We need a six-axis arm for MIG/MAG welding. We'd sell it to firms that build welding cells, about 600 a year. They want it as one unit: the wire spool and wire feed ride on the arm, and nothing hangs loose that can catch on a fixture. It should reach 1,920 mm to the wrist centre and carry 10 kg. The wrist has to take 24 N·m about forearm roll and wrist bend, and 14 N·m about the last axis. The last half metre must pass between fixtures 250 mm apart. The base should swing at least 150° each way and the torch turn 180° each way. I want 140°/s or better on the three big axes, and the torch back on its point within ±0.1 mm.

It bolts to pedestals the customers already have: M16 anchors on a 340 mm square. It runs from our 200 V servo cabinet, takes 300 mm spools (103 wide, 51 bore), and welds at 350 A, 60% duty. Spatter and grinding dust are everywhere, so IP54. Keep it under 330 kg without wire, because the cell builders' hoists are small. If the controller ever lets one of the three big axes run away at full speed, the arm has to stop itself, and be back at work within a shift without coming off its pedestal.

Aim for €10,000 in parts and labour, cabinet excluded. We have a normal machine-building shop: turning, milling, grinding, gear cutting, sheet metal, welding, painting and an assembly hall. Around us are foundries for iron, steel and light alloys, die casters, a forge, plastics and rubber moulders, heat treaters, platers, and the usual catalogue suppliers for drives, bearings and connectors.

---

**What the brief asks of the joints**

The worst pose is the arm stretched out level with 10 kg at the flange. I estimate 1,050 N·m at the shoulder and about 320 N·m at the elbow. The 24 N·m wrist load isn't alone on the bend axis. The last axis's drive pushes back through it, and the wrist has weight of its own. The other hard cases are a runaway at full speed and a cable that twists with every seam.

**Decisions**

1. **Link lengths.** Axis 2 stands 170 mm ahead of axis 1. The lower arm is 750 long, and the forearm is 980 long on a 200 offset. Reach is 170 + 750 + √(980² + 200²) = 1,920 mm.

2. **No balancer.** A spring or parallel link would unload the shoulder, but it adds joints, mass and places to snag. A catalogue cycloidal reducer rated at 1,225 N·m carries the 1,050 N·m without one. The lower arm is one-sided, with the reducer between arm and turret and the motor on the turret's other side.

3. **The torch cable runs inside.** Outside the forearm it would need a slack loop, just where fixtures are 250 mm apart. So axis 4 has a hollow reducer and shaft (36 bore, with a 30 bore guard tube behind), and the flange spindle is open to 46. The cable is 20 across. Its 1,070 mm free length takes 190 + 210 = 400° of twist, or 374° per metre. Its ropes are thin enough for 500°.

4. **Wrist motors sit back in the fork.** A motor is 104 long. Set on the bend axis outside the cheeks, whose faces lie 88 mm from the middle, two would make the fork 2 × (88 + 104) = 384 mm wide. Instead they lie across the fork's root, 255 and 369 mm back, and drive by toothed belts under the cheek covers. The fork is 216 over its covers.

5. **The last axis turns through gears in the wrist.** A 30:1 reducer in the far cheek drives bevels of 24 and 12 teeth, then spur gears of 18 and 70: 30 × 12/24 × 70/18 = 58:1. A shim sets the bevel mesh and an eccentric the spur mesh. The price is that motor 6 must also turn when axis 5 moves.

6. **The feeder rides on the elbow.** On the turret it would push wire across axes 2 and 3 as well. It is at welding potential, so it stands on a 4 mm phenolic plate with insulating bushes. The spool sits on the heavy turret, where it loads neither shoulder nor elbow.

7. **Cables rise through axis 1.** A hollow reducer, a fixed steel sleeve and a tower let the harness twist over 542 mm. At 167° that is 308° per metre. Whether its cables last at that twist isn't shown, and needs their makers' limits.

8. **Stops that bend.** Axes 1 and 2 each meet a sleeved 30 mm pin of soft S355. On axis 1 it should yield 8 mm at 80 kN, which takes up 640 J. Both pins come out with the robot standing. Axis 3 has a sleeved pin between two screwed collars, and the screw and sleeve are renewed.

9. **Iron below, aluminium above.** Base, turret and lower arm are ductile iron, for stiffness at low cost. From the elbow outward the castings are A356, because their mass loads the shoulder.

**Torque, axis by axis**

The motor figure is rated torque times ratio, before losses.

| Axis | Needs | Motor gives | Joint rated / peak |
|---|---|---|---|
| 1 | acceleration only | 14.3 × 120.75 = 1,727 | 980 / 2,450 |
| 2 | 1,050 | 14.3 × 121 = 1,730 | 1,225 / 3,062 |
| 3 | 320 | 4.8 × 121 = 581 | 412 / 1,029 |
| 4 | 24 | 1.27 × 1.6 × 50 = 102 | 70 / 210 |
| 5 | 24 + 7 gear reaction + 2 weight = 33 | 0.64 × 100 = 64 | 40 / 82 |
| 6 | 14 | 0.64 × 58.3 = 37 | 15 / 30 |

The reducers' own bearings carry axes 1 to 3. A ball bearing steadies the forearm hub, and another floats in the far cheek so that it can't fight reducer 5. At 159°/s, motors 1 and 2 turn at about 3,200 rpm of their 3,500.

**Making 600 a year to the cost aim**

- Twelve castings are poured in sand. Die-casting tools for pieces this large wouldn't pay back at 600 a year, and milling from solid would waste most of the metal. Most outer faces have about 1.5° of draft, and machined faces 3 mm of stock.
- Both lower-arm hubs open to one side, so they are bored in one set-up and the axes stay parallel.
- Sheet-metal parts are laser-cut, some bent.
- Shafts, sleeves and hubs are turned. Grinding is kept to seats, seal lands, gear bores and the faces of the bearing spacers.
- The wrist's spur teeth are finish-hobbed from ground seats and then nitrided, so nothing is quenched after cutting.
- One pulley design serves five places, and one type of 3 kW motor serves axes 1 and 2.
- Bought: motors with brakes and absolute encoders, reducers, bevel pair, belts, bearings, seals, feeder, torch, connectors.

**Wires, hoses and current**

- 350 A at 60% duty heats like 350 × √0.6 = 271 A. The torch cable has five 10 mm² ropes, so 5.4 A/mm². The welding cable up the arm has three of 16 mm².
- The body harness leaves the turret's side, climbs inside the lower arm and enters a hood at the elbow. Inside the lower arm a soft sleeve takes over from the conduit, for the tighter bends of axis 3.
- The wrist motors have their own harness, plugged behind one of the forearm's two access plates. A duct keeps those plugs apart from the torch cable.
- Two lithium cells in the base keep the encoders counting. One can be changed while the other holds.

**Order of assembly**

1. Fit reducer 1, its gear and seal to the turret; set the turret on the base and drop in the stop pin.
2. Screw the reducer and cable sleeve from below; add the tower.
3. Fit motor 1, reducer 2, motor 2, the shoulder stop, then the lower arm.
4. Build the elbow on the bench and mount it.
5. Slide the wrist between the cheeks, add reducers and gears, and set both meshes.
6. Fit the feeder and pull in the body harness.
7. Plug in the torch cable; join duct, forearm tube and fork; fit wrist motors and belts; close the covers.
8. Fit spool and torch, and zero the axes on their gauge holes and notches.

In service, belts, batteries, the stop pins of axes 1 and 2 and the torch cable can be reached without dismounting the arm.

**Check against the brief**

The changes called for below aren't in the model yet: it still has the loose conduit and cable loops, the open feeder and spool, the present fork, turret gears and wrist casting, and the stops of axes 1 and 2 as described above.

- Reach 1,920 mm: met.
- 10 kg and 24/24/14 N·m: met up to axis 5 on the drives' ratings, as long as the load's centre is within 245 mm of the bend axis (24 N·m ÷ 98 N) and 143 mm of the last axis (14 ÷ 98). Axis 6 is closest, at 14 of 15, and isn't shown: seal drag and the cable's twist must be added, and the bevels made stronger if these pass 1 N·m.
- Spool and wire feed on the arm: met.
- Nothing hanging loose: missed. The wire conduit stands in a free loop behind the turret, and the cables cross shoulder and elbow in loops. Before release the conduit must be clipped along the lower arm and every loop run behind a smooth guard, which adds weight and needs room over the full swing.
- Three big axes at 140°/s: met, 159, 159 and 169. At 140°/s motor 3 turns at 2,823 rpm, under the 2,984 at which its 4.8 N·m makes 1.5 kW.
- Base swing 150°, torch 180°: met, 167° and 210°.
- 250 mm gap: met with the fork upright, 216. Missed with the forearm rolled by 45°, when the fork needs about 270. Question to the buyer: may the fork stay upright in the gap? If not, it must be redrawn slimmer before release, with the wrist motors moved.
- Under 330 kg: to be tested on a scale. The specification says 298 kg, without wire.
- M16 anchors on 340, the 300 mm spool, the 200 V cabinet: met, with holes at ±170, a 50.5 hub and 200 V motors.
- ±0.1 mm: to be tested. The wrist gears alone may leave ±0.045 mm at the nozzle. At full reach the turret's gear pair may add 0.24 ÷ 92 ÷ 36.75 × 1,920 ÷ 2 = ±0.07, and the sum of both passes the limit if a point is approached from both sides. The turret pair's teeth must first be cut with less backlash.
- IP54: missed at the feeder and the spool. The feed rolls, their gears, the welding lug and the wire stand open to dust, spatter and fingers, and are live while welding. Before release both need closed covers, insulated from the live parts and easy to open for a change of wire or rolls, which adds weight. The whole arm is then to be tested.
- Welding heat at 350 A, and the runaway stop of axis 3: to be tested. The force of that blow, and its load on reducer 3, must be worked out beforehand.
- Back at work within a shift: not shown. Changing each stop's parts and zeroing again must be timed.
- Runaway stops of axes 1 and 2: missed. With the arm stretched, the blow on axis 1, 80 kN at 217 mm, makes 17,400 N·m, and most of it tilts reducer 2, whose catalogue allows 6,860 for a moment. The blow on axis 2, up to 42 kN at 127 mm, tilts reducer 1 with about 5,300 N·m, over twice its rated 2,450 and past the 4,900 allowed for a moment. Before release both stops must yield at forces that these reducers bear for a moment, over a longer way, and then be tested. That way costs some swing, except at the front of axis 2, where it must lie below level to keep the reach.
- €10,000: not costed. Sand castings, cut sheet, catalogue drives and repeated parts serve it, but parts and hours must still be priced.

Weak spots still open:

- With the arm stretched, the controller must hold axis 2 to 9 rad/s², or the tilting load on reducer 1 passes 2,450 N·m. That covers normal running only. Question to the buyer: can the cabinet hold this limit?
- The wrist casting thins to about 0.8 mm along one line beside the bevel pinion. It must be thickened, say by a shallower trunnion register.
- At axis 6's peak, the pinion's upper bearing works near its static rating. Its load including preload is to be calculated, and axis 6's peak lowered if that goes over, as the casting has no room for a larger bearing.

design.py (build123d, millimetres) builds the pieces and their assembly, and ends with product, the parts list, where each made piece names the folder of its shop programs. Its other words: bodies: what moves as one, the first standing still; joins: how the copies of a body hold; joints: a tree, each at 0 in the pose drawn; holds_by: the pair that keeps a setting, or hand, or load; couples: gears, screws, belts and cables; cables: drawn only; order: each copy with the way it comes from, and how far; show: about six seconds of the product at work; stands: false if it is held, hung or bolted down; mounted: what a wall, door or bench holds; in_place: wound, tied or threaded where it sits; carries: the load of its use; yearly: how many are made in a year; spec: the ratings, loads, sizes and flows of such a product; drives: what moves each axis; tools: tool points with their payload; unit: two parts of one bought reducer or screw; harnesses: wires and cables with their ends, holds and runs, cut to length. Part 1 of 6:

FILE: design.py
"""Six-axis MIG/MAG welding arm: reach 1,920 mm, payload 10 kg, hollow forearm and wrist."""

import math
from collections import namedtuple
from functools import cache

from build123d import *


def ring(circle, count, start=0):
    """Evenly spaced places on a circle of that diameter."""
    return [polar(circle / 2, start + 360 * k / count) for k in range(count)]


def polar(radius, angle):
    return radius * math.cos(math.radians(angle)), radius * math.sin(math.radians(angle))


def grid(u, v):
    """Four places, u and v to each side of the middle."""
    return [(-u, -v), (u, -v), (u, v), (-u, v)]


def moved(points, to, angle=0):
    """Places or circles turned about the origin, then shifted."""
    c, s = polar(1, angle)
    return [(to[0] + c * u - s * v, to[1] + s * u + c * v, *rest) for u, v, *rest in points]


def rect(u0, u1, v0, v1, r):
    """An outline is a list of circles (u, v, r), counter-clockwise, joined by tangents. This one is a rounded rectangle."""
    return [(u0 + r, v0 + r, r), (u1 - r, v0 + r, r), (u1 - r, v1 - r, r), (u0 + r, v1 - r, r)]


def rounded(*corners):
    """The outline of a counter-clockwise polygon with corners (u, v, radius). Hollow corners get a negative radius."""
    circles = []
    for before, (u, v, r), after in zip(corners[-1:] + corners[:-1], corners, corners[1:] + corners[:1]):
        come, go = math.atan2(v - before[1], u - before[0]), math.atan2(after[1] - v, after[0] - u)
        turn = (go - come + math.pi) % math.tau - math.pi
        r = math.copysign(r, turn)
        du, dv = polar(r / math.cos(turn / 2), math.degrees(come + turn / 2) + 90)
        circles.append((u + du, v + dv, r))
    return circles


def belt_span(length, teeth_a, teeth_b):
    """Centre distance of two pulleys in a toothed belt of that length."""
    free = length - BELT_PITCH * (teeth_a + teeth_b) / 2
    return (free + math.sqrt(free ** 2 - 2 * (BELT_PITCH * (teeth_a - teeth_b) / math.pi) ** 2)) / 4


# ---- Axes and pose
SHOULDER = (170, 505)  # axis 2, ahead of axis 1 and above the floor
ARM_LENGTH, ELBOW_OFFSET, FOREARM_LENGTH, FLANGE_DROP = 750, 200, 980, 110
LEAN, RISE, TILT = 16, 25, 92  # lower arm back from upright, forearm above level, wrist down from straight
ARM_TOP, ELBOW, WRIST = (0, ARM_LENGTH), (0, -ELBOW_OFFSET), (FOREARM_LENGTH, 0)
LEAN_RANGE = (-90, 85)

# ---- Shop standards
DRAFT, LEAST_DRAFT = math.tan(math.radians(1.5)), math.tan(math.radians(1.05))
STOCK = 3  # on machined faces of castings
PLAY, PRESS, LEAD, EDGE = 0.04, 0.06, 0.5, 0.4  # off a pilot, onto a pressed shaft, milled and turned lead-ins
WIDE_PLAY, BEARING_FIT, NIP = 0.1, 0.02, 0.3  # off a pilot over 100 across; interference of a bearing's ring; what a clamped ring stands proud, its width being 0/-0.12
BACKLASH, FINE_BACKLASH = 0.06, 0.02  # of the module, off each tooth: in the turret and in the wrist
PITCH = {3: 0.5, 4: 0.7, 5: 0.8, 6: 1, 8: 1.25, 10: 1.5, 12: 1.75, 14: 2, 16: 2}
CLEAR = {3: 3.4, 4: 4.5, 5: 5.5, 6: 6.6, 8: 9, 10: 11, 12: 13.5, 14: 15.5}
CAP_HEAD = {3: (5.5, 2.5), 4: (7, 3), 5: (8.5, 4), 6: (10, 5), 8: (13, 6), 10: (16, 8), 12: (18, 10), 14: (21, 12)}  # ISO 4762
CORD, GROOVE_W, GROOVE_DEPTH = 2.5, 3.6, 2  # O-rings on faces
GASKET_FREE, GASKET_T = 1, 0.85  # flat gaskets, free and squeezed
THIN, PLATE, STOUT, HEAVY, SHEET_CORNER = 2, 4, 5, 6, 4  # steel sheet, and the radius of its corners

# Machined features. side: the way the face looks; levels lie along that axis; places are the other two coordinates, in order.
# Seat: a round pocket from mouth to floor; cored: the hole cast there; inner: where its floor ends; island: a spigot left standing.
# A fit is finished to size and has a lead-in chamfer.
Seat = namedtuple("Seat", "name side mouth floor d cored inner at fit island lead", defaults=(0, None, (0, 0), False, 0, LEAD))
# Pad: a milled rectangle (u0, u1, v0, v1) from top down to level; with a corner radius it is a closed pocket.
Pad = namedtuple("Pad", "name side top level area corner", defaults=(0,))
# Undercut: seats behind a flange, cut by a disc cutter that comes in from outside to each place.
Undercut = namedtuple("Undercut", "name side level points d width")
# Track: a slot with round ends, from start to end; with a centre it runs counter-clockwise round that.
Track = namedtuple("Track", "name side top level start end width centre", defaults=(None,))
# Holes: kind is drill, flat (a spot face), ream, tap (blind) or nut (tapped through); sink: (diameter, top) of a counterbore that ends at level.
Holes = namedtuple("Holes", "name side level points kind d depth sink", defaults=(None,))

# ---- Base
FOOT, FOOT_T = 200, 25
DRUM_D, DRUM_H, DRUM_BORE = 390, 158, 356
DECK_UNDER, DECK_TOP = 90, 112  # the floor that carries reducer 1
BOX_BACK, BOX_FRONT, BOX_HALF, BOX_H, NECK_HALF = -315, -229, 142, 137, 87
BOX_WINDOW = rect(-118, 118, 18, 119, 8)
# Grease pumped in at the turret's roof drives the old down through reducer 1, into a gallery round the sleeve, and out of the drum's far side
GALLERY_D, OUTLET, OUTLET_D, OUTLET_FACE, OUTLET_WELL = 82, (10, 100), 14, 189, (28, 39)

# ---- Turret
TURRET_UNDER, FLANGE_TOP, FLANGE_D, TURRET_DECK, TURRET_FLOOR, TURRET_WALL = 162, 181, 474, 278, 175, 11
# Its skin is one surface, from the flange up the tub, over the deck and up the cheek to the head. Rows are the control polygons of its sections.
TURRET_BACK, TURRET_MIDDLE, CHEEK_FACE, CHEEK_INSIDE, CHEEK_R, CHEEK_EDGE, MOTOR2_FACE = -233, -45, -126, -108, 125, 9, -62
TUB_ROWS = [  # z, front x, x of the widest place, half width; the front edge (x, y, ease); two points of the belly; the side box's front and back x
    (179, 230, 0, 230, (195, -124, 36), (141, -185), (106, -207), 74, -116),
    (183, 215, -9, 222, (184, -117, 32), (136, -175), (108, -196), 91, -133),
    (199, 204, -18, 216, (180, -112, 28), (132, -168), (108, -190), 94, -136),
    (224, 203, -32, 213, (187, -113, 22), (132, -156), (106, -180), 94, -136),
    (247, 207, -42, 212, (197, -121, 16), (131, -145), (102, -168), 92, -136),
    (270, 214, -45, 212, (205, -126, 12), (126, -136), (88, -158), 71, -136),
    (283, 219, -45, 212, (210, -126, 10), (122, -131), (76, -150), 60, -136)]
CHEEK_ROWS = [  # z, front x, far y, x of the front edge; x and z of the back edge
    (305, 228, 209, 219, -24, 283), (332, 240, 207, 230, -19, 297), (368, 259, 203, 247, -4, 340), (410, 280, 164, 269, 14, 400), (455, 295, 88, 289, 31, 450)]
OPEN_BACK = [(0.55, 0.94), (0.25, 0.94), (0.1, 0.88), (0.06, 0.76), (0.04, 0.6), (0.03, 0.42), (0.015, 0.22), (0, 0)]  # the core's print behind the wall, as shares of its length and width
HEAD_ROWS = [(174, 0, 70), (154, 25, 62), (139, 50, 52), (128, 76, 38), (118, 103, 24)]  # angles about axis 2 of the back and the front edge, far y
BOWL = [(170, 192, -14, 205), (199, 191, -18, 204), (232, 191, -36, 201), (270, 202, -45, 201), (305, 216, -45, 199), (340, 232, -45, 194), (375, 250, -45, 185),
        (410, 268, -45, 146), (455, 283, -45, 72), (505, 289, -45, 58), (560, 278, -45, 50), (610, 236, -45, 40)]  # its inside: z, front x, x of the widest place, half width
DOME = [(172, -12, 205, 208), (200, -18, 200, 205), (235, -34, 184, 201), (269, -60, 157, 198)]  # under the deck: z, centre x, half length, half width
CHEEK_ROOM = rounded((-10, 150, 4), (370, 150, 4), (370, 520, 4), (56, 520, 4), (8, 340, 200), (-10, 285, 30))  # a rib is left down the back edge
BOWL_RIM = rounded((-60, 720, 5), (-60, 552, 160), (0, 466, 160), (88, 387, 400), (178, 279.5, 24), (300, 279.5, 5), (300, 720, 5))  # y, z: what lies beyond it is open
TOP_LUG = rect(96, 145, 590, 664, 5)
RIM_PAD, RIM_PAD_HALF = rect(220, 240, TURRET_UNDER - 12, FLANGE_TOP - 1, 2), 37
SIDE_FACE = -238
SIDE_WINDOW = rounded((-123, 192, 10), (80, 192, 8), (80, 233, 12), (50, 267, 10), (-123, 267, 5))
SIDE_PLATE = rounded((-135, 180, 22), (94, 180, 18), (94, 238, 24), (59, 278, 20), (-135, 278, 5))
SPOOL_PAD, SPOOL_FACE = (-60, 228), 238
GEAR1_MODULE, PINION1_TEETH, GEAR1_TEETH, MOTOR1_ANGLE, MOTOR1_FACE = 2, 28, 92, 112, 255
MOTOR1 = polar(GEAR1_MODULE * (PINION1_TEETH + GEAR1_TEETH) / 2, MOTOR1_ANGLE)

# ---- Lower arm: z runs from axis 2 to axis 3
HUB2_R, HUB3_R, ARM_WALL = 118, 92, 10
HUB2_FACE, HUB2_FLOOR, HUB3_FACE, HUB3_FLOOR = -128, -193, -105, -150
ARM_SIDE = [(0, 0, HUB2_R), (841, 410, -800), (*ARM_TOP, HUB3_R), (-1586, 600, -1500)]
ARM_ROWS = [(-130, -123, -194.5, 1), (-85, -123, -194.5, 1), (-40, -123, -195.5, 1), (40, -123, -209, 7), (120, -130, -242, 20), (220, -172, -282, 40), (330, -197, -304, 52),
            (440, -194, -298, 56), (560, -158, -252, 48), (650, -110, -196, 24), (750, -100, -169, 9), (805, -100, -165, 8), (860, -100, -163, 7)]  # z, inner y, outer y, crown
ARM_SPAN = 125  # half width over which the crown falls
ARM_HOLLOW = (165, 630)
LOWER_WINDOW, UPPER_WINDOW, ARM_EDGE = [(0, -20, 116), (2, 164, 62)], [(0, 608, 40), (*ARM_TOP, 78)], 8  # the lower window's walls run out into the hub's face

# ---- Elbow: x runs along axis 4, from above axis 3
ELBOW_HUB_R, ELBOW_FACE, STRUT_NEAR, STRUT_FAR, STRUT_EDGE, MOTOR3_FACE = 103, -72, -42, 40, 20, -22
# The strut is one surface. Its sections run from the back of the hub up to the barrel, each between a point (x, z) of the upper edge and one of the lower.
STRUT_UPPER = [*moved([polar(ELBOW_HUB_R, 171), polar(ELBOW_HUB_R + 5, 153)], ELBOW), (-92, -118), (-88, -87), (-56, -87), (-24, -87), (8, -86), (38, -88), (66, -103), (92, -103), (110, -96), (123, -91)]
STRUT_LOWER = [*moved([polar(ELBOW_HUB_R + 2 * (a > 189), a) for a in range(189, 278, 22)], ELBOW), (54, -294), (93, -276), (120, -251), (122, -220), (152, -184), (194, -144), (230, -110)]
STRUT_TUCK = [0, 0, 0, 0, 0, 2, 14, 24, 14, 2, 0, 0]  # how far the lower edge draws in toward the motor
HUB_CONE, STRUT_ROOT, ROOT_BLEND = (146, 0.75), (130, 254), 24  # the radius at which the near face starts to rise to the reducer, and its slope; from and to where the strut meets the barrel
STRUT_ROOM = [(128, -150, 30), (205, -62, 34), (176, -62, 14)]
BARREL_BACK, BARREL_FRONT, BARREL_D, NECK_BLEND = 125, 280, 156, 22
BARREL_BELLY, BARREL_BOW, BARREL_ENDS = (190, 86), 520, (70, 330)  # x and radius of its widest place; the radius of its side; how far it is drawn before it is trimmed
HOOD_AT, HOOD_TURN, HOOD_D, HOOD_SEAM, HOOD_TOP = (198, 0), 36, 158, -105, -168
HOOD = [(0, 0, HOOD_D / 2), (-66, -92, -30), (-18, -98, 16), (18, -98, 16), (66, -92, -30)]  # the spout points down
SPOUT_Y, SPOUT_END, SPOUT_RAKE = -136, -110, 30  # the harness leaves it leaning outward, clear of the arm's head
SPOUT_BORE, SPOUT_SQUEEZE = 40, 0.1  # the rubber is oversize, so that it keeps its lean
BELT_PITCH, BELT_W, BELT_T, SMALL_TEETH, LARGE_TEETH = 5, 9, 1.7, 25, 40  # HTD 5M
BELT4, BELT5, BELT6 = 400, 650, 875
MOTOR4 = (belt_span(BELT4, SMALL_TEETH, LARGE_TEETH), 0)
BELT_CASE = [(0, 0, 87), (-20, -20, 60), (20, -20, 60), (158, -32, 16), (158, 32, 16)]  # y, z
ELBOW_LID, FEEDER_SEAT = (138, -140), -92

# ---- Forearm
TUBE_BACK, TUBE_FRONT, TUBE_D, TUBE_BORE, TUBE_FLANGE_D, TUBE_FLANGE_T, TUBE_PILOT = 293, 490, 118, 102, 150, 11, 108
ACCESS_AT, ACCESS_FACE = (398, 0), 62
ACCESS_PLATE, ACCESS_WINDOW = rect(-70, 70, -36, 36, 28), rect(-58, 58, -21, 21, 18)
# The torch cable runs from hub to fork in a duct of its own. A rubber cuff at each end seals the room round it, in which the wrist's plugs lie
DUCT_D, DUCT_WALL, CUFF_D, CUFF_L, CUFF_LIP = 50, 2, 62, 13, 3
CUFF_BACK, CUFF_FRONT = TUBE_BACK + 3 - CUFF_L, TUBE_FRONT - 3 + CUFF_L
DUCT_L = CUFF_FRONT - CUFF_BACK - 2 * CUFF_LIP
# Two rubber combs on the duct hold the four leads, one at each side of their plugs
COMBS, COMB_T, LEAD_D, LEAD_CIRCLE, LEAD_ANGLES = (342, 412), 4, 5.2, 76, [202 - 22 * k for k in range(4)]
CHEEK_IN, CHEEK_OUT, COVER_OUT, BELT_FLOOR, COVER_WALL = 60, 88, 108, 72, 4
FORK_SIDE = [(*WRIST, 58), *rounded((990, 57, 1), (715, 119, 420), (545, 113, 45), (508, 75, 45), (508, 0, 30), (535, -30, 20), (600, -32, 40), (672, 16, 130), (965, -57, 1))[1:-1]]
FORK_THROAT = rounded((470, -120, 5), (760, -120, 5), (760, 50, 5), (690, 40, 60), (545, -72, 110), (470, -88, 5))  # open below this
FORK_CEILING, GUARD_AT, GUARD_BACK, GUARD_FRONT, GUARD_W, GUARD_CORNER = 21, (676, 0), -98, 113, 108, 10
GUARD_R, GUARD_LIP = 20, 26  # the torch cable slides on the guard and leaves it over a rolled lip
CHEEK_RECESS = [(724, -72), (742, -72)]
FORK_WAY = rounded((500, -105, 6), (1075, -105, 6), (1075, 135, 6), (776, 135, 6), (776, FORK_CEILING, 14), (500, FORK_CEILING, 6))
MOTOR_BAY = rounded((526, 28, 6), (768, 28, 6), (768, 98, 8), (700, 106, 100), (560, 106, 25), (526, 72, 20))
MOTOR5_ANGLE, MOTOR6_ANGLE = 13.5, 10  # slope of each belt
MOTOR5 = moved([polar(belt_span(BELT5, SMALL_TEETH, SMALL_TEETH), 180 - MOTOR5_ANGLE)], WRIST)[0]
MOTOR6 = moved([polar(belt_span(BELT6, SMALL_TEETH, SMALL_TEETH), 180 - MOTOR6_ANGLE)], WRIST)[0]

# ---- Wrist: the flange looks down z
EAR_IN, EAR_OUT, EAR_R, WRIST_TOP, WRIST_UNDER, WRIST_PLATE_UNDER, WRIST_BORE = 25, 58, 44, -46, -74, -84, 46
WRIST_PLAN = rect(-60, 60, -EAR_OUT, EAR_OUT, 16)
WRIST_PAD, WRIST_PAD_TOP, WRIST_PLUGS = rect(50, 62, -29, 29, 2), -64, [(59, (-21, -59.5)), (43.5, (40, 4))]  # plugs: x, then y and z
WRIST_VENT, WRIST_VENT_FACE = (10, 38), 51  # its screw comes out while the bevels are greased
BRACKET_RING_D, BRACKET_RING_UNDER, BRACKET_END, CLAMP_UNDER, TORCH_SHANK = 76, -124, -182, -205, 30
BRACKET_BAR = rect(-47, -30, -18, 18, 4)
CLAMP_PLAN = rounded((-46, -17, 3), (-14, -23, 8), (23, -23, 12), (23, 32, 12), (-20, 32, 8), (-46, 17, 3))
CLAMP_SCREW_ANGLE, CLAMP_SCREW_Z = -40, -193
# The slit clamp pinches the torch's bush all round; a key pin clocks it, and the set screw's dog point keeps it from dropping when the clamp is slack
CLAMP_SLIT, PINCH_SCREW, PINCH_SEAT, TORCH_KEY, DOG_POINT = 3, (24, CLAMP_SCREW_Z), -12, (-19, 0), (5.5, 4)

# ---- End stops, about 2 degrees beyond the controller's limits. Pins are (diameter, length, length in their seat).
PIN_FIT, SLEEVE_BORE = 0.04, 0.975  # off the bore for a bought pin; the free bore of a buffer sleeve or cuff, as a share of what it grips
# Axis 1: at full speed and reach the mild steel pin bends by 8 mm under 80 kN, takes up the arm's 640 J, and is then renewed
STOP_AT, TURRET_PIN, TURRET_PIN_FACE, TURRET_BUFFER = 217, (30, 64, 40), BOX_H - 2, 40
# It slides in its bore, and a washer keeps its collar down. With axis 1 at zero it is lifted by its puller thread into a niche in the turret's back
PIN_COLLAR, PIN_KEEPER, PIN_WASHER, NICHE, NICHE_TOP = (48, 4), (-STOP_AT - 30, 0), (6.4, 18, 1.6), (-STOP_AT - 36, -STOP_AT + 26, -28, 28), 204
STOP_BLOCK, STOP_BLOCK_AT, STOP_POCKET, STOP_SCREWS = (30, 45, 20), (211, 0), 8, [(-6, -12), (-6, 12)]
# Axis 2: a sleeved mild steel pin on the turret runs in a track round the arm's hub. It bears the stretched arm at 7 MPa on its sleeve; at full speed it bends
# by 14 mm under 42 kN at most, and takes up 490 J. Its foot lies in an open slot, out of which it lifts to the rear when the arm leans forward
STOP2_R, STOP2_ANGLE, OVERRUN, SHOULDER_PIN, SHOULDER_PIN_FACE, SHOULDER_BUFFER, PIN_YIELD = 127, 146, 1.5, (30, 109, 36), -90, (46, 37), 14
PIN_FLAT, PIN_SCREW_LEVELS = 17, (-10, -27)
PIN_FOOT = [(0, 0, SHOULDER_PIN[0] / 2), *[(PIN_FLAT - 3, way * (SHOULDER_PIN[0] / 2 - 3), 3) for way in (-1, 1)]]
STOP_LUG = moved(rounded((90, -62, 4), (STOP2_R + 19, -45, 10), (STOP2_R + 19, 45, 10), (90, 62, 4)), SHOULDER, STOP2_ANGLE)
TRACK_ENDS = [polar(STOP2_R, STOP2_ANGLE - lean + way * OVERRUN) for way, lean in zip((-1, 1), LEAN_RANGE[::-1])]
STOP_DOG = rounded((-66, -90, 3), (-62, -124.5, 3), (-36, -124.5, 20), (22, -112, 1))  # it ends the track under the hub
# Axis 3: a sleeved pin in the arm's head swings between two collars, each screwed to a boss beside the reducer. After a blow at speed, screw and sleeve are renewed.
STOP3_R, STOP_COLLAR, STOP_BOSS_D = 116, (12.5, 20, 12), 22
ELBOW_STOPS = moved([polar(111, angle) for angle in (-25, 70)], ELBOW)
ARM_PIN, ARM_PIN_AT, ARM_PIN_FACE, ARM_BUFFER = (25, 70, 28), moved([polar(STOP3_R, -122)], ARM_TOP)[0], -116, (40, 42)

# ---- Zero of each axis: a gauge pin through two reamed holes (axes 1, 2 and 5), or a gauge laid in two notches (3, 4 and 6)
ZERO1, ZERO2, ZERO_PIN, NOTCH = (-205, 45), (-38, 137), 8, 3

# ---- Bought units: diameters and ratings are those of their catalogue size
# Servo: frame, pilot and its height, screw circle and size, flange, shaft and its length, key, lengths of stator, brake and encoder.
Servo = namedtuple("Servo", "frame pilot pilot_h circle screw flange shaft shaft_l key stator brake encoder")
SERVO_3000 = Servo(130, 110, 5, 145, 8, 13, 22, 55, 6, 128, 40, 32)
SERVO_1500 = SERVO_3000._replace(stator=96)
END_SHIELD_SCREWS = grid(58, 35) + grid(35, 58)  # of frame 130
SERVO_400 = Servo(60, 50, 3, 70, 5, 6, 14, 30, 5, 84, 32, 26)
SERVO_200 = SERVO_400._replace(stator=50, brake=28)
# Cycloid: levels from the carrier's face; case and carrier screws are (size, places); cranks are (circle, count, first angle).
Cycloid = namedtuple("Cycloid", "outside spigot carrier flange_from flange_to length case_screws carrier_screws cranks sun bore")
RV100C = Cycloid(250, 199, 176, 24, 50, 63.8, (10, ring(233, 14, MOTOR1_ANGLE + 180 / 14)), (12, [p for a in (-20, 0, 20) for p in ring(140, 3, a)]), (128, 3, 60), 80, 71)
RV125N = Cycloid(221, 186, 160, 42, 64, 79.8, (10, ring(204, 16)), (10, [p for d, a in ((138, 75), (138, 90), (138, 105), (100, 90)) for p in ring(d, 3, a)]), (84, 3, 30), 24, 43)
RV40E = Cycloid(190, 160, 140, 27, 50, 67.8, (8, ring(175, 16, 11.25)), (14, [(x, z) for x in (-42, 42) for z in (-28, 0, 28)]), (68, 2, 90), 22, 43)
CARRIER2_FACE, CARRIER3_FACE, CARRIER_THREAD = -168, -122, 23
INPUT_D, INPUT_SEAL = 40, (40, 58, 8)
WAVE4_D, WAVE4_SPIGOT, WAVE4_FLANGE, WAVE4_OUT, WAVE4_BORE, WAVE4_HUB = 142, 122, 12, 160, 36, 45
WAVE4_SCREWS, WAVE4_OUT_SCREWS = ring(132, 12, 15), ring(96, 8, 22.5)
# Wave: a wrist reducer, which has an output bearing only. Levels from the middle of the fork: output face, front of the case, its seat, wave generator, tail bearing.
Wave = namedtuple("Wave", "out front seat generator tail out_d screws")
WAVE5, WAVE6 = Wave(56, 67, 70, 73, 51, 70, (5, ring(31, 8))), Wave(70, 70.5, 76, 79, 68, 64, (4, ring(28, 9)))
WAVE_D, WAVE_BACK, WAVE_PILOT, WAVE_SCREWS, SHIM = 90, 86, 20, ring(84, 12, 15), 0.5
INPUT_BEARING, TAIL_BEARING, INPUT_BEARING_Y = (15, 24, 5), (8, 16, 5), 83
GEAR_BEARING, SLEEVE_SEAL = (75, 95, 10), (65, 85, 10)  # bore, outside, width
HUB_BEARING, PIVOT_BEARING, PINION_BEARING, FLANGE_BEARING = (110, 140, 16), (60, 78, 10), (12, 24, 6), (60, 76, 8)
SPINDLE_SEAL, FLANGE_SEAL, PIVOT_SEAL = (52, 60, 4), (70, 80, 5), (70, 78, 5)
WAVE_SPRING = (19.8, 23.8, 0.3, 1.5)  # bore, outside, strip and fitted height; it is 2.4 high when free, and keeps the pinion's bearings on their keepers
SPOOL_AT, SPOOL_D, SPOOL_W, SPOOL_BORE, SPOOL_CORE, DRIVE_PIN = (-218, 372), 300, 103, 51, 200, (44.5, 0)  # EN ISO 544, S 300
SPINDLE_D, SPINDLE_FOOT, BRAKE_AT, HUB_FLANGE = 30, 2, 95, 6  # the hub turns on its spindle against a friction brake, which stops the spool with the feeder
FEEDER_AT, FEEDER_OUTLET, FEEDER_INLET, GAS_VALVE = -125, -8, -192, (-54, -2)
VALVE_FACE, VALVE_L, COIL_BOX, COIL_L = 14, 50, (-15, 29, -15, 33), 34  # the coil and its terminals lie in a bright box on the valve's end
# The torch cable's plug: a nut draws its face against the feeder's outlet for the current, and its two nipples take wire and gas
OUTLET_THREAD, PLUG_FLANGE, PLUG_END, NIPPLE, GAS_WAY, GAS_WAY_D = (24, 1.5, 10), FEEDER_OUTLET + 4, FEEDER_OUTLET + 16, (5, 8), (6.5, GAS_VALVE[1]), 3
PLUG_GROOVE = [(PLUG_END - 6, 19), (PLUG_END - 6, 17.6), (PLUG_END - 3, 17.6), (PLUG_END - 3, 19)]  # it anchors the strain relief
TORCH_CABLE_D, RELIEF_AT, GRIP_AT, TORCH_TOP = 20, 44, -120, -152
ROLL_TEETH, FEED_PINION_TEETH, WELD_WIRE, FEEDER_FACE, FEEDER_BACK = 30, 18, 1.2, 11, 25  # module 1: the treads have the gears' pitch diameter
FEED_ROLLS, FEEDER_MOTOR = moved(grid((ROLL_TEETH + FEED_PINION_TEETH) / 2, ROLL_TEETH / 2), (FEEDER_AT, 0)), (FEEDER_AT, -ROLL_TEETH / 2)
FEEDER_MOTOR_SCREWS, TENSION_KNOB, PRESSURE_HINGE, PRESSURE_TOP = [(-12, 20), (12, 20)], (FEEDER_AT, -10), (18, 34), 40
SPRING = (9, 1.6, 14)  # coil and wire diameter, fitted length; it is 20 long when free
ROLL_AXLE_END = -5.1  # the rolls are changed by hand, to suit the wire
INSULATOR_T, BUSH_D, BUSH_FLANGE = 4, 10, 2  # the feeder is at welding potential, and stands on a plate and four bushes
FEEDER_FOOT, FEEDER_SOLE = (FEEDER_AT - 64, FEEDER_AT + 40, -38, 38), FEEDER_SEAT + STOUT + INSULATOR_T
INSULATOR = [side + rim for side, rim in zip(FEEDER_FOOT, (-2, 2, -2, 2))]
NECK_D, NECK_TOP, NECK_STRAIGHT, NECK_R, NECK_BEND = 17, -330, 26, 80, 22
NECK_SCREWS, TORCH_SCREWS = [(0, -310), (0, -323)], [(8, -166, -40, 14), (5, -218, -65, 21)]  # in the body: size, z, angle, radius

# ---- Gears and levels inside the joints
GEAR1_Z, GEAR1_W, GEAR_BEARING_Z, GEAR_SCREWS = 200, 16, 219, ring(102, 6)
SLEEVE_SEAL_TOP, SLEEVE_TOP = 240, 248
PULLEY_W, PULLEY_RIM, PULLEY_GROOVE, PULLEY_DEPTH, PITCH_LINE = 13, 3.5, 3.4, 2.2, 0.57
PULLEY4_X, PULLEY5_Y, SET_SCREW_Z, LARGE_PULLEY_SCREWS = 108, 90, 8, [0, 90]
HUB_BEARING_X, SHAFT_END, HUB_WEB, WIRE_WAY, FORK_WIRE_WAY, WIRE_WAY_D = 262, 263, 275, (-43, 0), (0, 42), 18
BEVEL_MODULE, BEVEL_TEETH, BEVEL_PINION_TEETH, BEVEL_SHIFT, BEVEL_BACKLASH = 1.5, 24, 12, 0.3, 0.02  # a lapped pair, set by the shim under reducer 6
GEAR_PIN, PINION_PIN = (4, 28, 14.8), (3, 14, 27.5)  # diameter, length, and distance from the tip of the bevel's cone
PINION6_TEETH, GEAR6_TEETH = 18, 70  # module 1, with 0.04 of backlash against 0.02 of run-out; the eccentric takes the error out of their centres
PINION6 = (0, (PINION6_TEETH + GEAR6_TEETH) / 2)
ECCENTRIC_AT, ECCENTRIC_D, ECCENTRIC_NOSE, THROW = (52, -22), 8, 6, 0.25
GEAR6_Z, GEAR6_W, GEAR_ROOM_TOP, PINION_BEARING_TOP, EAR_BORE, EAR_SEAT, EAR_RECESS = -71, 10, -56, -33, 42, 56, -32


def pulley_d(teeth):
    return teeth * BELT_PITCH / math.pi - 2 * PITCH_LINE


# ---- Turned pieces: steps (from, to, diameter) along z, outside and inside
# nose: length and end diameter of a cone at the upper end, which leads a seal's lip on at about 20 degrees
Turning = namedtuple("Turning", "outer inner nose", defaults=((), None))
CABLE_SLEEVE = Turning([(DECK_UNDER - 6, DECK_UNDER, 100), (DECK_UNDER, SLEEVE_TOP, SLEEVE_SEAL[0] - PLAY)], [(DECK_UNDER - 6, SLEEVE_TOP, 58)], (6, 60.5))
CENTRE_GEAR = Turning([(0, GEAR1_W, GEAR1_MODULE * (GEAR1_TEETH + 2))], [(0, GEAR1_W, 82)])
PINION1 = Turning([(-1, GEAR1_W + 1, GEAR1_MODULE * (PINION1_TEETH + 2)), (GEAR1_W + 1, 49, 40)], [(-1, 49, SERVO_3000.shaft)])
HOLLOW_SHAFT = Turning([(WAVE4_OUT - 2, WAVE4_OUT, 60 - PLAY), (WAVE4_OUT, WAVE4_OUT + 8, 110), (WAVE4_OUT + 8, SHAFT_END, 60 - PLAY)], [(WAVE4_OUT - 2, SHAFT_END, WAVE4_BORE)])
FOREARM_HUB = Turning([(260, 278, HUB_BEARING[0] + BEARING_FIT), (278, 281, 116), (281, TUBE_BACK, TUBE_FLANGE_D), (TUBE_BACK, TUBE_BACK + 3, TUBE_PILOT - WIDE_PLAY)], [(260, SHAFT_END, 60), (SHAFT_END, HUB_WEB, WAVE4_BORE), (HUB_WEB, CUFF_BACK, 59), (CUFF_BACK, TUBE_BACK + 3, CUFF_D)])
GUARD_TUBE = Turning([(85, 88, 40), (88, 164, 34 + PRESS)], [(85, 164, 30)])
SMALL_PULLEY = Turning([(0, PULLEY_RIM, 44), (PULLEY_RIM, PULLEY_W, pulley_d(SMALL_TEETH))], [(0, PULLEY_W, SERVO_400.shaft)])
LARGE_PULLEY = Turning([(0, PULLEY_RIM, 68), (PULLEY_RIM, PULLEY_W, pulley_d(LARGE_TEETH))], [(0, PULLEY_W, WAVE4_HUB)])
INPUT_COVER = Turning([(INPUT_BEARING_Y, WAVE_BACK, 31), (WAVE_BACK, 89, WAVE_D - PLAY)], [(INPUT_BEARING_Y, 88, INPUT_BEARING[1]), (88, 89, 21)])
TRUNNION = Turning([(EAR_SEAT, EAR_OUT + NIP, 60 - PLAY), (EAR_OUT + NIP, 59.5, 64), (59.5, 69, PIVOT_BEARING[0] + BEARING_FIT / 2)], [(EAR_SEAT, 69, EAR_BORE)])
BEVEL_STUB = Turning([(51, 62, 16 - PLAY / 2), (62, WAVE6.out, 39), (WAVE6.out, WAVE6.out + 3, WAVE_PILOT - PLAY)], [(51, WAVE6.tail - 1, 9), (WAVE6.tail - 1, WAVE6.tail, 13), (WAVE6.tail, WAVE6.out + 3, TAIL_BEARING[1])])
ECCENTRIC = Turning([(WRIST_PLATE_UNDER + 1, WRIST_UNDER + 6, ECCENTRIC_D - PLAY)])  # it turns freely, and the wrist plate keeps it in
TURRET_STOP_PIN = Turning([(-TURRET_PIN[2], -PIN_COLLAR[1], TURRET_PIN[0] - WIDE_PLAY), (-PIN_COLLAR[1], 0, PIN_COLLAR[0]), (0, TURRET_PIN[1] - TURRET_PIN[2], TURRET_PIN[0])])
SHOULDER_STOP_PIN = Turning([(-SHOULDER_PIN[2], 0, 44), (0, SHOULDER_PIN[1] - SHOULDER_PIN[2], SHOULDER_PIN[0])])
PINION_SHAFT = Turning([(GEAR6_Z, GEAR6_Z + GEAR6_W, PINION6_TEETH + 2), (GEAR6_Z + GEAR6_W, GEAR_ROOM_TOP, 15), (GEAR_ROOM_TOP, PINION_BEARING_TOP, PINION_BEARING[0] + BEARING_FIT / 2), (PINION_BEARING_TOP, -22, 8 + BEARING_FIT)])
# The pinion's angular contact bearings stand back to back. Two spacers, ground to one length, keep the pair's preload when the bevel is pressed home
SPACER_L = PINION_BEARING_TOP - GEAR_ROOM_TOP - 2 * PINION_BEARING[2]
PINION_SPACER = Turning([(0, SPACER_L, 15)], [(0, SPACER_L, 12.2)])
OUTER_SPACER = Turning([(0, SPACER_L, 23.8)], [(0, SPACER_L, 20)])
SPINDLE_GEAR = Turning([(-81, -76, FLANGE_BEARING[0] + BEARING_FIT / 2), (-76, GEAR6_Z, 65), (GEAR6_Z, GEAR6_Z + GEAR6_W, GEAR6_TEETH + 2), (GEAR6_Z + GEAR6_W, WRIST_TOP, SPINDLE_SEAL[0])], [(-81, WRIST_TOP, WRIST_BORE)], (4.5, 48.6))
SPIGOT_END = SPINDLE_GEAR.outer[0][0] - NIP  # short of the spindle, so that their screws clamp the bearing's inner ring
TOOL_REGISTER = 62  # H7, with six M4 and a dowel on a circle of 54
TOOL_FLANGE = Turning([(-FLANGE_DROP, -85.5, FLANGE_SEAL[0]), (-85.5, WRIST_PLATE_UNDER, 65), (WRIST_PLATE_UNDER, SPIGOT_END, FLANGE_BEARING[0] - PLAY)], [(-FLANGE_DROP, 3 - FLANGE_DROP, TOOL_REGISTER), (3 - FLANGE_DROP, SPIGOT_END, WRIST_BORE)])
SEAL_RING = Turning([(-91, WRIST_PLATE_UNDER, 102)], [(-91, -86, FLANGE_SEAL[1]), (-86, WRIST_PLATE_UNDER, 72)])

# ---- Screw patterns
ANCHORS, BASE_DOWELS = grid(170, 170), [(-125, -175), (125, 175)]
FLOOR_SCREWS, SLEEVE_SCREWS = ring(368, 6, 30), ring(88, 4, 45)
PANEL_SCREWS = [(y, z) for y in (-126, -42, 42, 126) for z in (10, 127)]
SIDE_SCREWS = [(-128, 272), (-128, 208), (-105, 186), (-20, 186), (62, 186), (87, 226), (15, 272), (-60, 272)]
DECK_SCREWS = [(-126, -218), (-80, -156), (-215, -77), (-215, 77), (-170, 152)]
GLANDS = [(-99, 246), (-56, 243)]
# It is lifted folded (lower arm 50 degrees back, forearm down at its limit) by three eyes round its centre of mass; in other poses a fourth takes the place of the blanking screw.
EYE_BOLTS, EYE_BOSS, BLANKING_SCREW = [(-15, -160, 281, 65), (56, 161, TURRET_DECK, 150), (-186, 108, TURRET_DECK, 60)], 28, (196, 347)  # x, y, z, turn of the eye
# The cables twist with axis 1 over the whole height of sleeve and tower, whose grommet shuts the base
TOWER_D, TOWER_WALL, TOWER_L, TOWER_TOP, TOWER_FLANGE_D, TOWER_SCREWS, TOWER_WAYS = 70, 2, 244, 500, 100, ring(87, 4, MOTOR1_ANGLE - 45), [(0, 13, 26), (0, -16, 18)]  # ways: x, y, diameter
SPOOL_SCREWS = moved(grid(34, 18), SPOOL_PAD)
DRAINS, BAY_VENTS = [(-196, -66), (-196, 66)], [(545, 62), (668, 62)]  # they also hold the castings on their fixtures
BRIDGE_L, BRIDGE_SPAN, BRIDGE_CROWN, BRIDGE_H, BRIDGE_W, BRIDGE_T = 62, 46, 28, 11, 14, 1.5
BRIDGE_FEET = [(-BRIDGE_SPAN / 2, 0), (BRIDGE_SPAN / 2, 0)]
BASE_BRIDGE, TURRET_BRIDGE, TURRET_BRIDGE_Z, FEEDER_BRIDGE = (-125, 0), (-118, -55), 222, (-32, 64)
ARM_BRIDGE, ARM_BRIDGE_Y = (0, 185), -203
BASE_EARTH, ARM_EARTH, ARM_EARTH_Y = (-76, 28), (0, 135), HUB2_FLOOR + 1  # on bare machined faces
SADDLES = [(-14, -6, -219, 317), (25, -4, -466.5, 360)]  # slope of the arm's back; x, level and z as tilted
SADDLE_FEET = [(-15, 0), (15, 0)]
ROOF1, ROOF1_PLUGS, HUB2_PLUG, HUB3_PLUGS, MOTOR_PLUG = 231, [(-50, -66), (82, 0)], (7, -69), [(0, 54), (0, -54)], (0, 74)  # each cycloidal reducer has a plug to fill it with grease and one to vent it
HOOD_SCREWS = [polar(71, -90 + way * a) for way in (1, -1) for a in (38, 112, 148)]
BELT_COVER_SCREWS = ring(160, 4, 45) + [(150, -43), (150, 43)]
LID_SCREWS, FEEDER_BRACKET_SCREWS, FEEDER_SCREWS = ring(60, 3, 90), moved(grid(27, 14), (-35, 0)), moved(grid(32, 30), (FEEDER_AT - 24, 0))
TUBE_SCREWS, TUBE_DOWEL = [polar(67, a + b) for a in (90, 270) for b in (-42, -21, 21, 42)], [polar(67, 0)]
HUB_SCREWS, HUB_DOWEL = ring(48, 9)[1:], [polar(24, 0)]
ACCESS_SCREWS, GUARD_SCREWS = grid(45, 29), grid(55, 42)
MOTOR_PLATE, PLATE_SCREWS, MOTOR_WINDOW = rect(-46, 46, -31, 31, 6), grid(38, 18), (-32.5, 32.5, -31, 31)
COVER_SCREWS = [(514, 14), (519, 77), (628, 110), (763, 102), (866, 79), (963, 57), (1031, -9), (940, -43), (836, -18), (708, 11), (598, -24)]
ZERO5 = COVER_SCREWS[7]  # the cover's screw shuts the gauge hole
TRUNNION_SCREWS, WRIST_PLATE_SCREWS, WRIST_DOWEL, KEEPER_SCREWS = ring(51, 5, 90), grid(49, 47), [(-52, 22)], moved([(-17, 0), (17, 0)], PINION6)
SEAL_RING_SCREWS, SPINDLE_SCREWS, TOOL_SCREWS, TOOL_DOWEL = ring(91, 6), ring(54, 6), ring(54, 6, 30), [polar(27, 16)]
CLAMP_SCREWS, CLAMP_DOWELS = [(-38.5, -5.5), (-38.5, 5.5)], [(-38.5, -13), (-38.5, 13)]
POWER_SOCKET, SIGNAL_SOCKET, WELD_SOCKET, FEEDER_SOCKET, GAS_FITTINGS, EARTH_SCREW = (96, 68), (-14, 68), (39, 39), (39, 78), [(51, 106), (27, 106)], (66, 66)
SOCKET_SCREWS = grid(16, 41.5)  # size 10B bulkhead housing
BOARD_AT, BOARD_SIZE, BOARD_SCREWS, BOARD_LIFT, BOARD_T = (-85, 68), (56, 90), grid(23.5, 40.5), 8, 1.6
HATCH, HATCH_WINDOW, HATCH_SCREWS = rect(-33, 33, -59, 59, 4), rect(-30, 30, -47, 47, 2), grid(24, 53)
CELLS = [(-9.5, 14), (9.5, 14)]  # plus pins of the two AA holders
CELL_PEGS = [p for cell in CELLS for p in moved([(6, -2.75), (-6, -49.25)], cell)]
DECK_COVER = rounded((-69, -237, 3), (-69, -66, 10), (-142, -8, 20), (-142, 188, 5), (-214, 124, 150), (-244, 0, 200), (-212, -122, 150), (-134, -186, 8), (-134, -237, 3))
FEEDER_PLATE, FEEDER_LIP = (-196, 2, -42, 92), 32
SENSOR_SOCKET, AIR_COUPLING, AIR_PORT = (-12, 49), (-96, 64), (18, 16)  # in the feeder bracket; the port's reach and height
WELD_CABLE_D, HARNESS_D, ELBOW_HARNESS_D, WELD_STUD, WELD_FACE, NOZZLE_END = 18, 31, 20, (-44, 0), -26, 124
LUG_T, LUG_D, LUG_L, FEEDER_SADDLE, FEEDER_EAR = 3.5, 16, 36, (WELD_STUD[0], -53), (-66, -44)  # a saddle on an ear of the feeder takes the cable's pull off the lug
SPOOL_TOP, SPOOL_LIP, SPOOL_LIP_X, SPOOL_BEND, CONDUIT_START, FITTING_HOLE = 568, 80, (-325, -272), 9, (-292, 290), 12.4


def area(sizes, at):
    return sizes[0] + at[0], sizes[1] + at[0], sizes[2] + at[1], sizes[3] + at[1]


def groove(side, level, bore, at=(0, 0)):
    """The groove for an O-ring of that bore."""
    middle = bore + CORD
    return Seat("O-ring groove", side, level, level - int(side[0] + "1") * GROOVE_DEPTH, middle + GROOVE_W, at=at, island=middle - GROOVE_W)


def motor_seat(side, face, at, cored, turn=0):
    """Face, pilot, O-ring groove and screws for a servo motor of frame 130."""
    m = SERVO_3000
    return [Seat("motor face", side, face + STOCK + 1, face, 172, cored, at=at), Seat("motor pilot", side, face, face - m.pilot_h - 1, m.pilot, cored, at=at, fit=True),
            groove(side, face, MOTOR_RING, at), Holes("motor screws", side, face, moved(ring(m.circle, 4, 45), at, turn), "tap", m.screw, 14)]


def zero_notch(side, top, depth, radius, angle, at=(0, 0)):
    """A notch 1 deep in a rim of that radius."""
    return Track("zero notch", side, top, top - int(side[0] + "1") * depth, *moved([polar(radius - 1 + NOTCH / 2 + out, angle) for out in (2 * NOTCH, 0)], at), NOTCH)


def input_seal_seat(face, at):
    return [Seat("input seal", "+Y", face - 6, face - 7 - INPUT_SEAL[2], INPUT_SEAL[1], 46, at=at, fit=True), Holes("grease plug", "+Y", face, moved([MOTOR_PLUG], at), "nut", 8, 28)]


# ---- What is machined on each casting
MOTOR_RING, BASE_RING, SLEEVE_RING, TURRET_RING, CASE2_RING, CARRIER2_RING, CASE3_RING, CARRIER3_RING = 118, 100, 71, 208, 170, 152, 147, 126  # O-ring bores
CASE2_SEAT = CARRIER2_FACE + RV125N.flange_to
CASE2_END, CASE3_END = CARRIER2_FACE + RV125N.length, CARRIER3_FACE + RV40E.length  # each stands clear of its seat's floor, so its O-ring's groove counts from here
BASE_WORK = [
    Pad("underside", "-Z", -STOCK - 1, 0, (BOX_BACK - 10, FOOT + 4, -FOOT - 4, FOOT + 4)),
    Seat("floor plate recess", "-Z", 0, 5, 382, DRUM_BORE - 4),
    Seat("underside of the deck", "-Z", DECK_UNDER - STOCK - 1, DECK_UNDER, 180, 56),
    Pad("tie bridge seat", "-Z", DECK_UNDER - STOCK - 1, DECK_UNDER, area((-42, 48, -18, 18), BASE_BRIDGE), 10),
    Seat("sleeve bore", "-Z", DECK_UNDER, DECK_TOP + 7, SLEEVE_SEAL[0], 58, fit=True),
    groove("-Z", DECK_UNDER, SLEEVE_RING),
    Holes("anchor holes", "-Z", 0, ANCHORS, "drill", 18, FOOT_T + 1),
    Holes("dowel holes", "-Z", 0, BASE_DOWELS, "ream", 8, FOOT_T + 1),
    Holes("floor plate screws", "-Z", 5, FLOOR_SCREWS, "tap", 4, 8),
    Holes("carrier screws", "-Z", DECK_UNDER, RV100C.carrier_screws[1], "drill", CLEAR[12], 29),
    Holes("sleeve, bridge and earth screws", "-Z", DECK_UNDER, [*SLEEVE_SCREWS, *moved(BRIDGE_FEET, BASE_BRIDGE), BASE_EARTH], "tap", 5, 12),
    Seat("top of the spigot", "+Z", DECK_TOP + 7, DECK_TOP + 3, 200, 60),
    Seat("carrier seat", "+Z", DECK_TOP + 3, DECK_TOP, 200, fit=True, island=90 - PLAY),
    groove("+Z", DECK_TOP, BASE_RING),
    *[Seat("anchor spot face", "+Z", FOOT_T + 1, FOOT_T - 0.5, 32, 18, at=p) for p in ANCHORS],
    Seat("collar seat", "+Z", BOX_H + 1, TURRET_PIN_FACE - PIN_COLLAR[1], PIN_COLLAR[0] + 0.5, at=(-STOP_AT, 0)),
    Seat("keeper seat", "+Z", BOX_H + 1, TURRET_PIN_FACE, PIN_WASHER[1] + 2, at=PIN_KEEPER),
    Seat("stop pin", "+Z", TURRET_PIN_FACE - PIN_COLLAR[1], TURRET_PIN_FACE - TURRET_PIN[2] - 0.5, TURRET_PIN[0], at=(-STOP_AT, 0), fit=True),
    Holes("keeper screw", "+Z", TURRET_PIN_FACE, [PIN_KEEPER], "tap", 6, 12),
    Seat("grease gallery", "+Z", DECK_TOP + 3, DECK_TOP - 1, GALLERY_D, 60),
    Track("grease well", "+Z", DECK_TOP + 3, OUTLET[1] - 1, *[(OUTLET[0], y) for y in OUTLET_WELL], 12),
    Holes("grease outlet", "+Y", OUTLET_FACE, [OUTLET], "drill", OUTLET_D, OUTLET_FACE - OUTLET_WELL[1] - 1),
    Holes("outlet plug", "+Y", OUTLET_FACE, [OUTLET], "tap", 16, 20, (22, DRUM_D / 2)),
    Holes("zero pin", "+Z", BOX_H, [ZERO1], "ream", ZERO_PIN, 9),
    Pad("connector face", "-X", BOX_BACK - 7, BOX_BACK, (-BOX_HALF - 4, BOX_HALF + 4, -4, BOX_H + 4)),
    Holes("connector plate screws", "-X", BOX_BACK, PANEL_SCREWS, "tap", 5, 10),
]
TURRET_WORK = [
    Pad("underside", "-Z", TURRET_UNDER - 7, TURRET_UNDER, (-241, 241, -241, 241)),
    Seat("seat of reducer 1", "-Z", TURRET_UNDER, TURRET_UNDER + 14, RV100C.spigot, 193, fit=True),
    groove("-Z", TURRET_UNDER, TURRET_RING),
    Seat("gear bearing seat", "-Z", GEAR_BEARING_Z, GEAR_BEARING_Z + GEAR_BEARING[2], GEAR_BEARING[1], 70, fit=True),
    Seat("sleeve seal seat", "-Z", GEAR_BEARING_Z + GEAR_BEARING[2], SLEEVE_SEAL_TOP, SLEEVE_SEAL[1], 70, fit=True),
    Holes("case screws", "-Z", TURRET_UNDER, RV100C.case_screws[1], "tap", 10, 17),
    Pad("stop block pocket", "-Z", TURRET_UNDER, TURRET_UNDER + STOP_POCKET, area((-STOP_BLOCK[0] / 2 - 4, STOP_BLOCK[0] / 2 + 4, -STOP_BLOCK[1] / 2, STOP_BLOCK[1] / 2), STOP_BLOCK_AT), 4),
    Holes("stop block screws", "-Z", TURRET_UNDER + STOP_POCKET, moved(STOP_SCREWS, STOP_BLOCK_AT), "tap", 10, 12),
    Holes("zero pin", "-Z", TURRET_UNDER, [ZERO1], "ream", ZERO_PIN, 15),

    Holes("drain holes", "-Z", TURRET_UNDER, DRAINS, "drill", 8, 15),
    Pad("stop pin niche", "-Z", TURRET_UNDER, NICHE_TOP, NICHE, 10),
    Seat("recess of reducer 2", "-Y", CHEEK_FACE - 1, CASE2_SEAT, RV125N.outside + 3, 217, 178, SHOULDER),
    Seat("seat of reducer 2", "-Y", CASE2_SEAT, CASE2_SEAT + 16, RV125N.spigot, 179, 158, SHOULDER, True),
    groove("-Y", CASE2_END, CASE2_RING, SHOULDER),
    Pad("side plate face", "-Y", SIDE_FACE - STOCK - 1, SIDE_FACE, (-140, 99, 172, 296)),
    Pad("spare cable notch", "-Y", SIDE_FACE, -208, (56, 104, 234, 268), 10),
    Holes("case screws", "-Y", CASE2_SEAT, moved(RV125N.case_screws[1], SHOULDER), "tap", 10, 20),
    Holes("side plate screws", "-Y", SIDE_FACE, SIDE_SCREWS, "tap", 4, 10),
    Holes("transport thread", "-Y", CHEEK_FACE + 1, [BLANKING_SCREW], "nut", 12, 18, (22, CHEEK_FACE - 1)),
    Holes("zero pin", "-Y", CHEEK_FACE + 7, moved([ZERO2], SHOULDER), "ream", ZERO_PIN, 12),
    Track("room for the stop pin to bend", "-Y", CHEEK_FACE - 1, SHOULDER_PIN_FACE, *moved([(STOP2_R, -PIN_YIELD), (STOP2_R, PIN_YIELD)], SHOULDER, STOP2_ANGLE), SHOULDER_PIN[0] + 2),
    Track("stop pin slot", "-Y", SHOULDER_PIN_FACE - STOCK, SHOULDER_PIN_FACE + SHOULDER_PIN[2] + 1, *moved([(STOP2_R + out, 0) for out in (WIDE_PLAY / 2, 22)], SHOULDER, STOP2_ANGLE), SHOULDER_PIN[0] + WIDE_PLAY),
    *motor_seat("+Y", MOTOR2_FACE, SHOULDER, 46),
    *input_seal_seat(MOTOR2_FACE, SHOULDER),
    Pad("spool arm face", "+Y", SPOOL_FACE + STOCK + 1, SPOOL_FACE, area((-56, 56, -62, 40), SPOOL_PAD)),
    Holes("spool arm screws", "+Y", SPOOL_FACE, SPOOL_SCREWS, "tap", 8, 16),
    Pad("deck cover face", "+Z", TURRET_DECK + 10, TURRET_DECK, (-245, -68, -255, 225), 10),
    *motor_seat("+Z", MOTOR1_FACE, MOTOR1, 103, MOTOR1_ANGLE),
    Pad("tower face", "+Z", MOTOR1_FACE + STOCK + 1, MOTOR1_FACE, (-54, 54, -52, 54)),
    Pad("tie bridge seat", "+Z", ROOF1, TURRET_BRIDGE_Z, area((-15, 15, -38, 38), TURRET_BRIDGE), 10),
    Holes("tie bridge screws", "+Z", TURRET_BRIDGE_Z, moved(BRIDGE_FEET, TURRET_BRIDGE, 90), "tap", 5, 10),
    Holes("tower screws", "+Z", MOTOR1_FACE, TOWER_SCREWS, "tap", 5, 9),
    Holes("deck cover screws", "+Z", TURRET_DECK, DECK_SCREWS, "tap", 4, 8),
    Seat("eye bolt spot face", "+Z", TURRET_DECK + 10, EYE_BOLTS[0][2], 37, at=EYE_BOLTS[0][:2]),
    Seat("far eye bolt seat", "+Z", TURRET_DECK + 24, TURRET_DECK, 66, at=EYE_BOLTS[1][:2]),
    *[Holes("eye bolt", "+Z", z, [(x, y)], "nut", 16, EYE_BOSS) for x, y, z, _ in EYE_BOLTS],
    Holes("grease plugs", "+Z", ROOF1, ROOF1_PLUGS, "nut", 8, ROOF1 - GEAR_BEARING_Z),
]
PIN_THREADS = Holes("stop pin screws", "+Z", 0, [(0, 0)], "tap", 10, 16)  # in the bottom of the slot
ARM_WORK = [
    Seat("shoulder hub face", "+Y", HUB2_FACE + 11, HUB2_FACE, 2 * HUB2_R + 70, 180),
    Seat("room for the case screws", "+Y", HUB2_FACE, HUB2_FACE - 11, 225, 180),
    Seat("room for reducer 2", "+Y", HUB2_FACE - 11, CARRIER2_FACE + 3, RV125N.spigot + 4, 182, 0),
    Seat("seat of carrier 2", "+Y", CARRIER2_FACE + 3, CARRIER2_FACE, RV125N.carrier, fit=True),
    groove("+Y", CARRIER2_FACE, CARRIER2_RING),
    Seat("elbow hub face", "+Y", HUB3_FACE + 11, HUB3_FACE, 2 * HUB3_R + 14, 154, at=ARM_TOP),
    Seat("room for reducer 3", "+Y", HUB3_FACE, CARRIER3_FACE + 3, RV40E.spigot + 4, 156, 0, ARM_TOP),
    Seat("seat of carrier 3", "+Y", CARRIER3_FACE + 3, CARRIER3_FACE, RV40E.carrier, at=ARM_TOP, fit=True),
    groove("+Y", CARRIER3_FACE, CARRIER3_RING, ARM_TOP),
    Track("stop track", "+Y", HUB2_FACE, CARRIER2_FACE + 3, *TRACK_ENDS, SHOULDER_BUFFER[0] + 2, (0, 0)),
    Seat("stop pin seat", "+Y", HUB3_FACE, ARM_PIN_FACE, ARM_BUFFER[0] + 2, at=ARM_PIN_AT),
    Seat("stop pin", "+Y", ARM_PIN_FACE, ARM_PIN_FACE - ARM_PIN[2], ARM_PIN[0] - PIN_FIT, at=ARM_PIN_AT, fit=True),
    Holes("zero pin", "+Y", CARRIER2_FACE + 3, [ZERO2], "ream", ZERO_PIN, 22),
    zero_notch("+Y", HUB3_FACE, 10, HUB3_R, 180, ARM_TOP),
    Holes("carrier 2 screws", "+Y", CARRIER2_FACE, RV125N.carrier_screws[1], "drill", CLEAR[10], 29),
    Holes("carrier 3 screws", "+Y", CARRIER3_FACE, moved(RV40E.carrier_screws[1], ARM_TOP), "drill", CLEAR[14], 32),
    Seat("shoulder screw face", "-Y", HUB2_FLOOR - STOCK - 1, HUB2_FLOOR, 182),
    Seat("elbow screw face", "-Y", HUB3_FLOOR - STOCK - 1, HUB3_FLOOR, 140, at=ARM_TOP),
    Holes("grease plug", "-Y", HUB2_FLOOR, [HUB2_PLUG], "nut", 8, 25),
    Holes("grease plugs", "-Y", HUB3_FLOOR, moved(HUB3_PLUGS, ARM_TOP), "nut", 8, 28),
    Pad("tie bridge seat", "-Y", ARM_BRIDGE_Y - STOCK - 1, ARM_BRIDGE_Y, area((-15, 15, -34, 34), ARM_BRIDGE), 10),
    Holes("tie bridge screws", "-Y", ARM_BRIDGE_Y, moved(BRIDGE_FEET, ARM_BRIDGE, 90), "tap", 5, 10),
    Holes("earth screw", "-Y", ARM_EARTH_Y, [ARM_EARTH], "tap", 5, 10, (16, ARM_EARTH_Y - 8)),
]
SADDLE_WORK = [(slope, [Pad("saddle seat", "-Y", y - 6, y, area((-26, 26, -11, 11), (x, z)), 5), Holes("saddle screws", "-Y", y, moved(SADDLE_FEET, (x, z)), "nut", 5, 14)]) for slope, x, y, z in SADDLES]
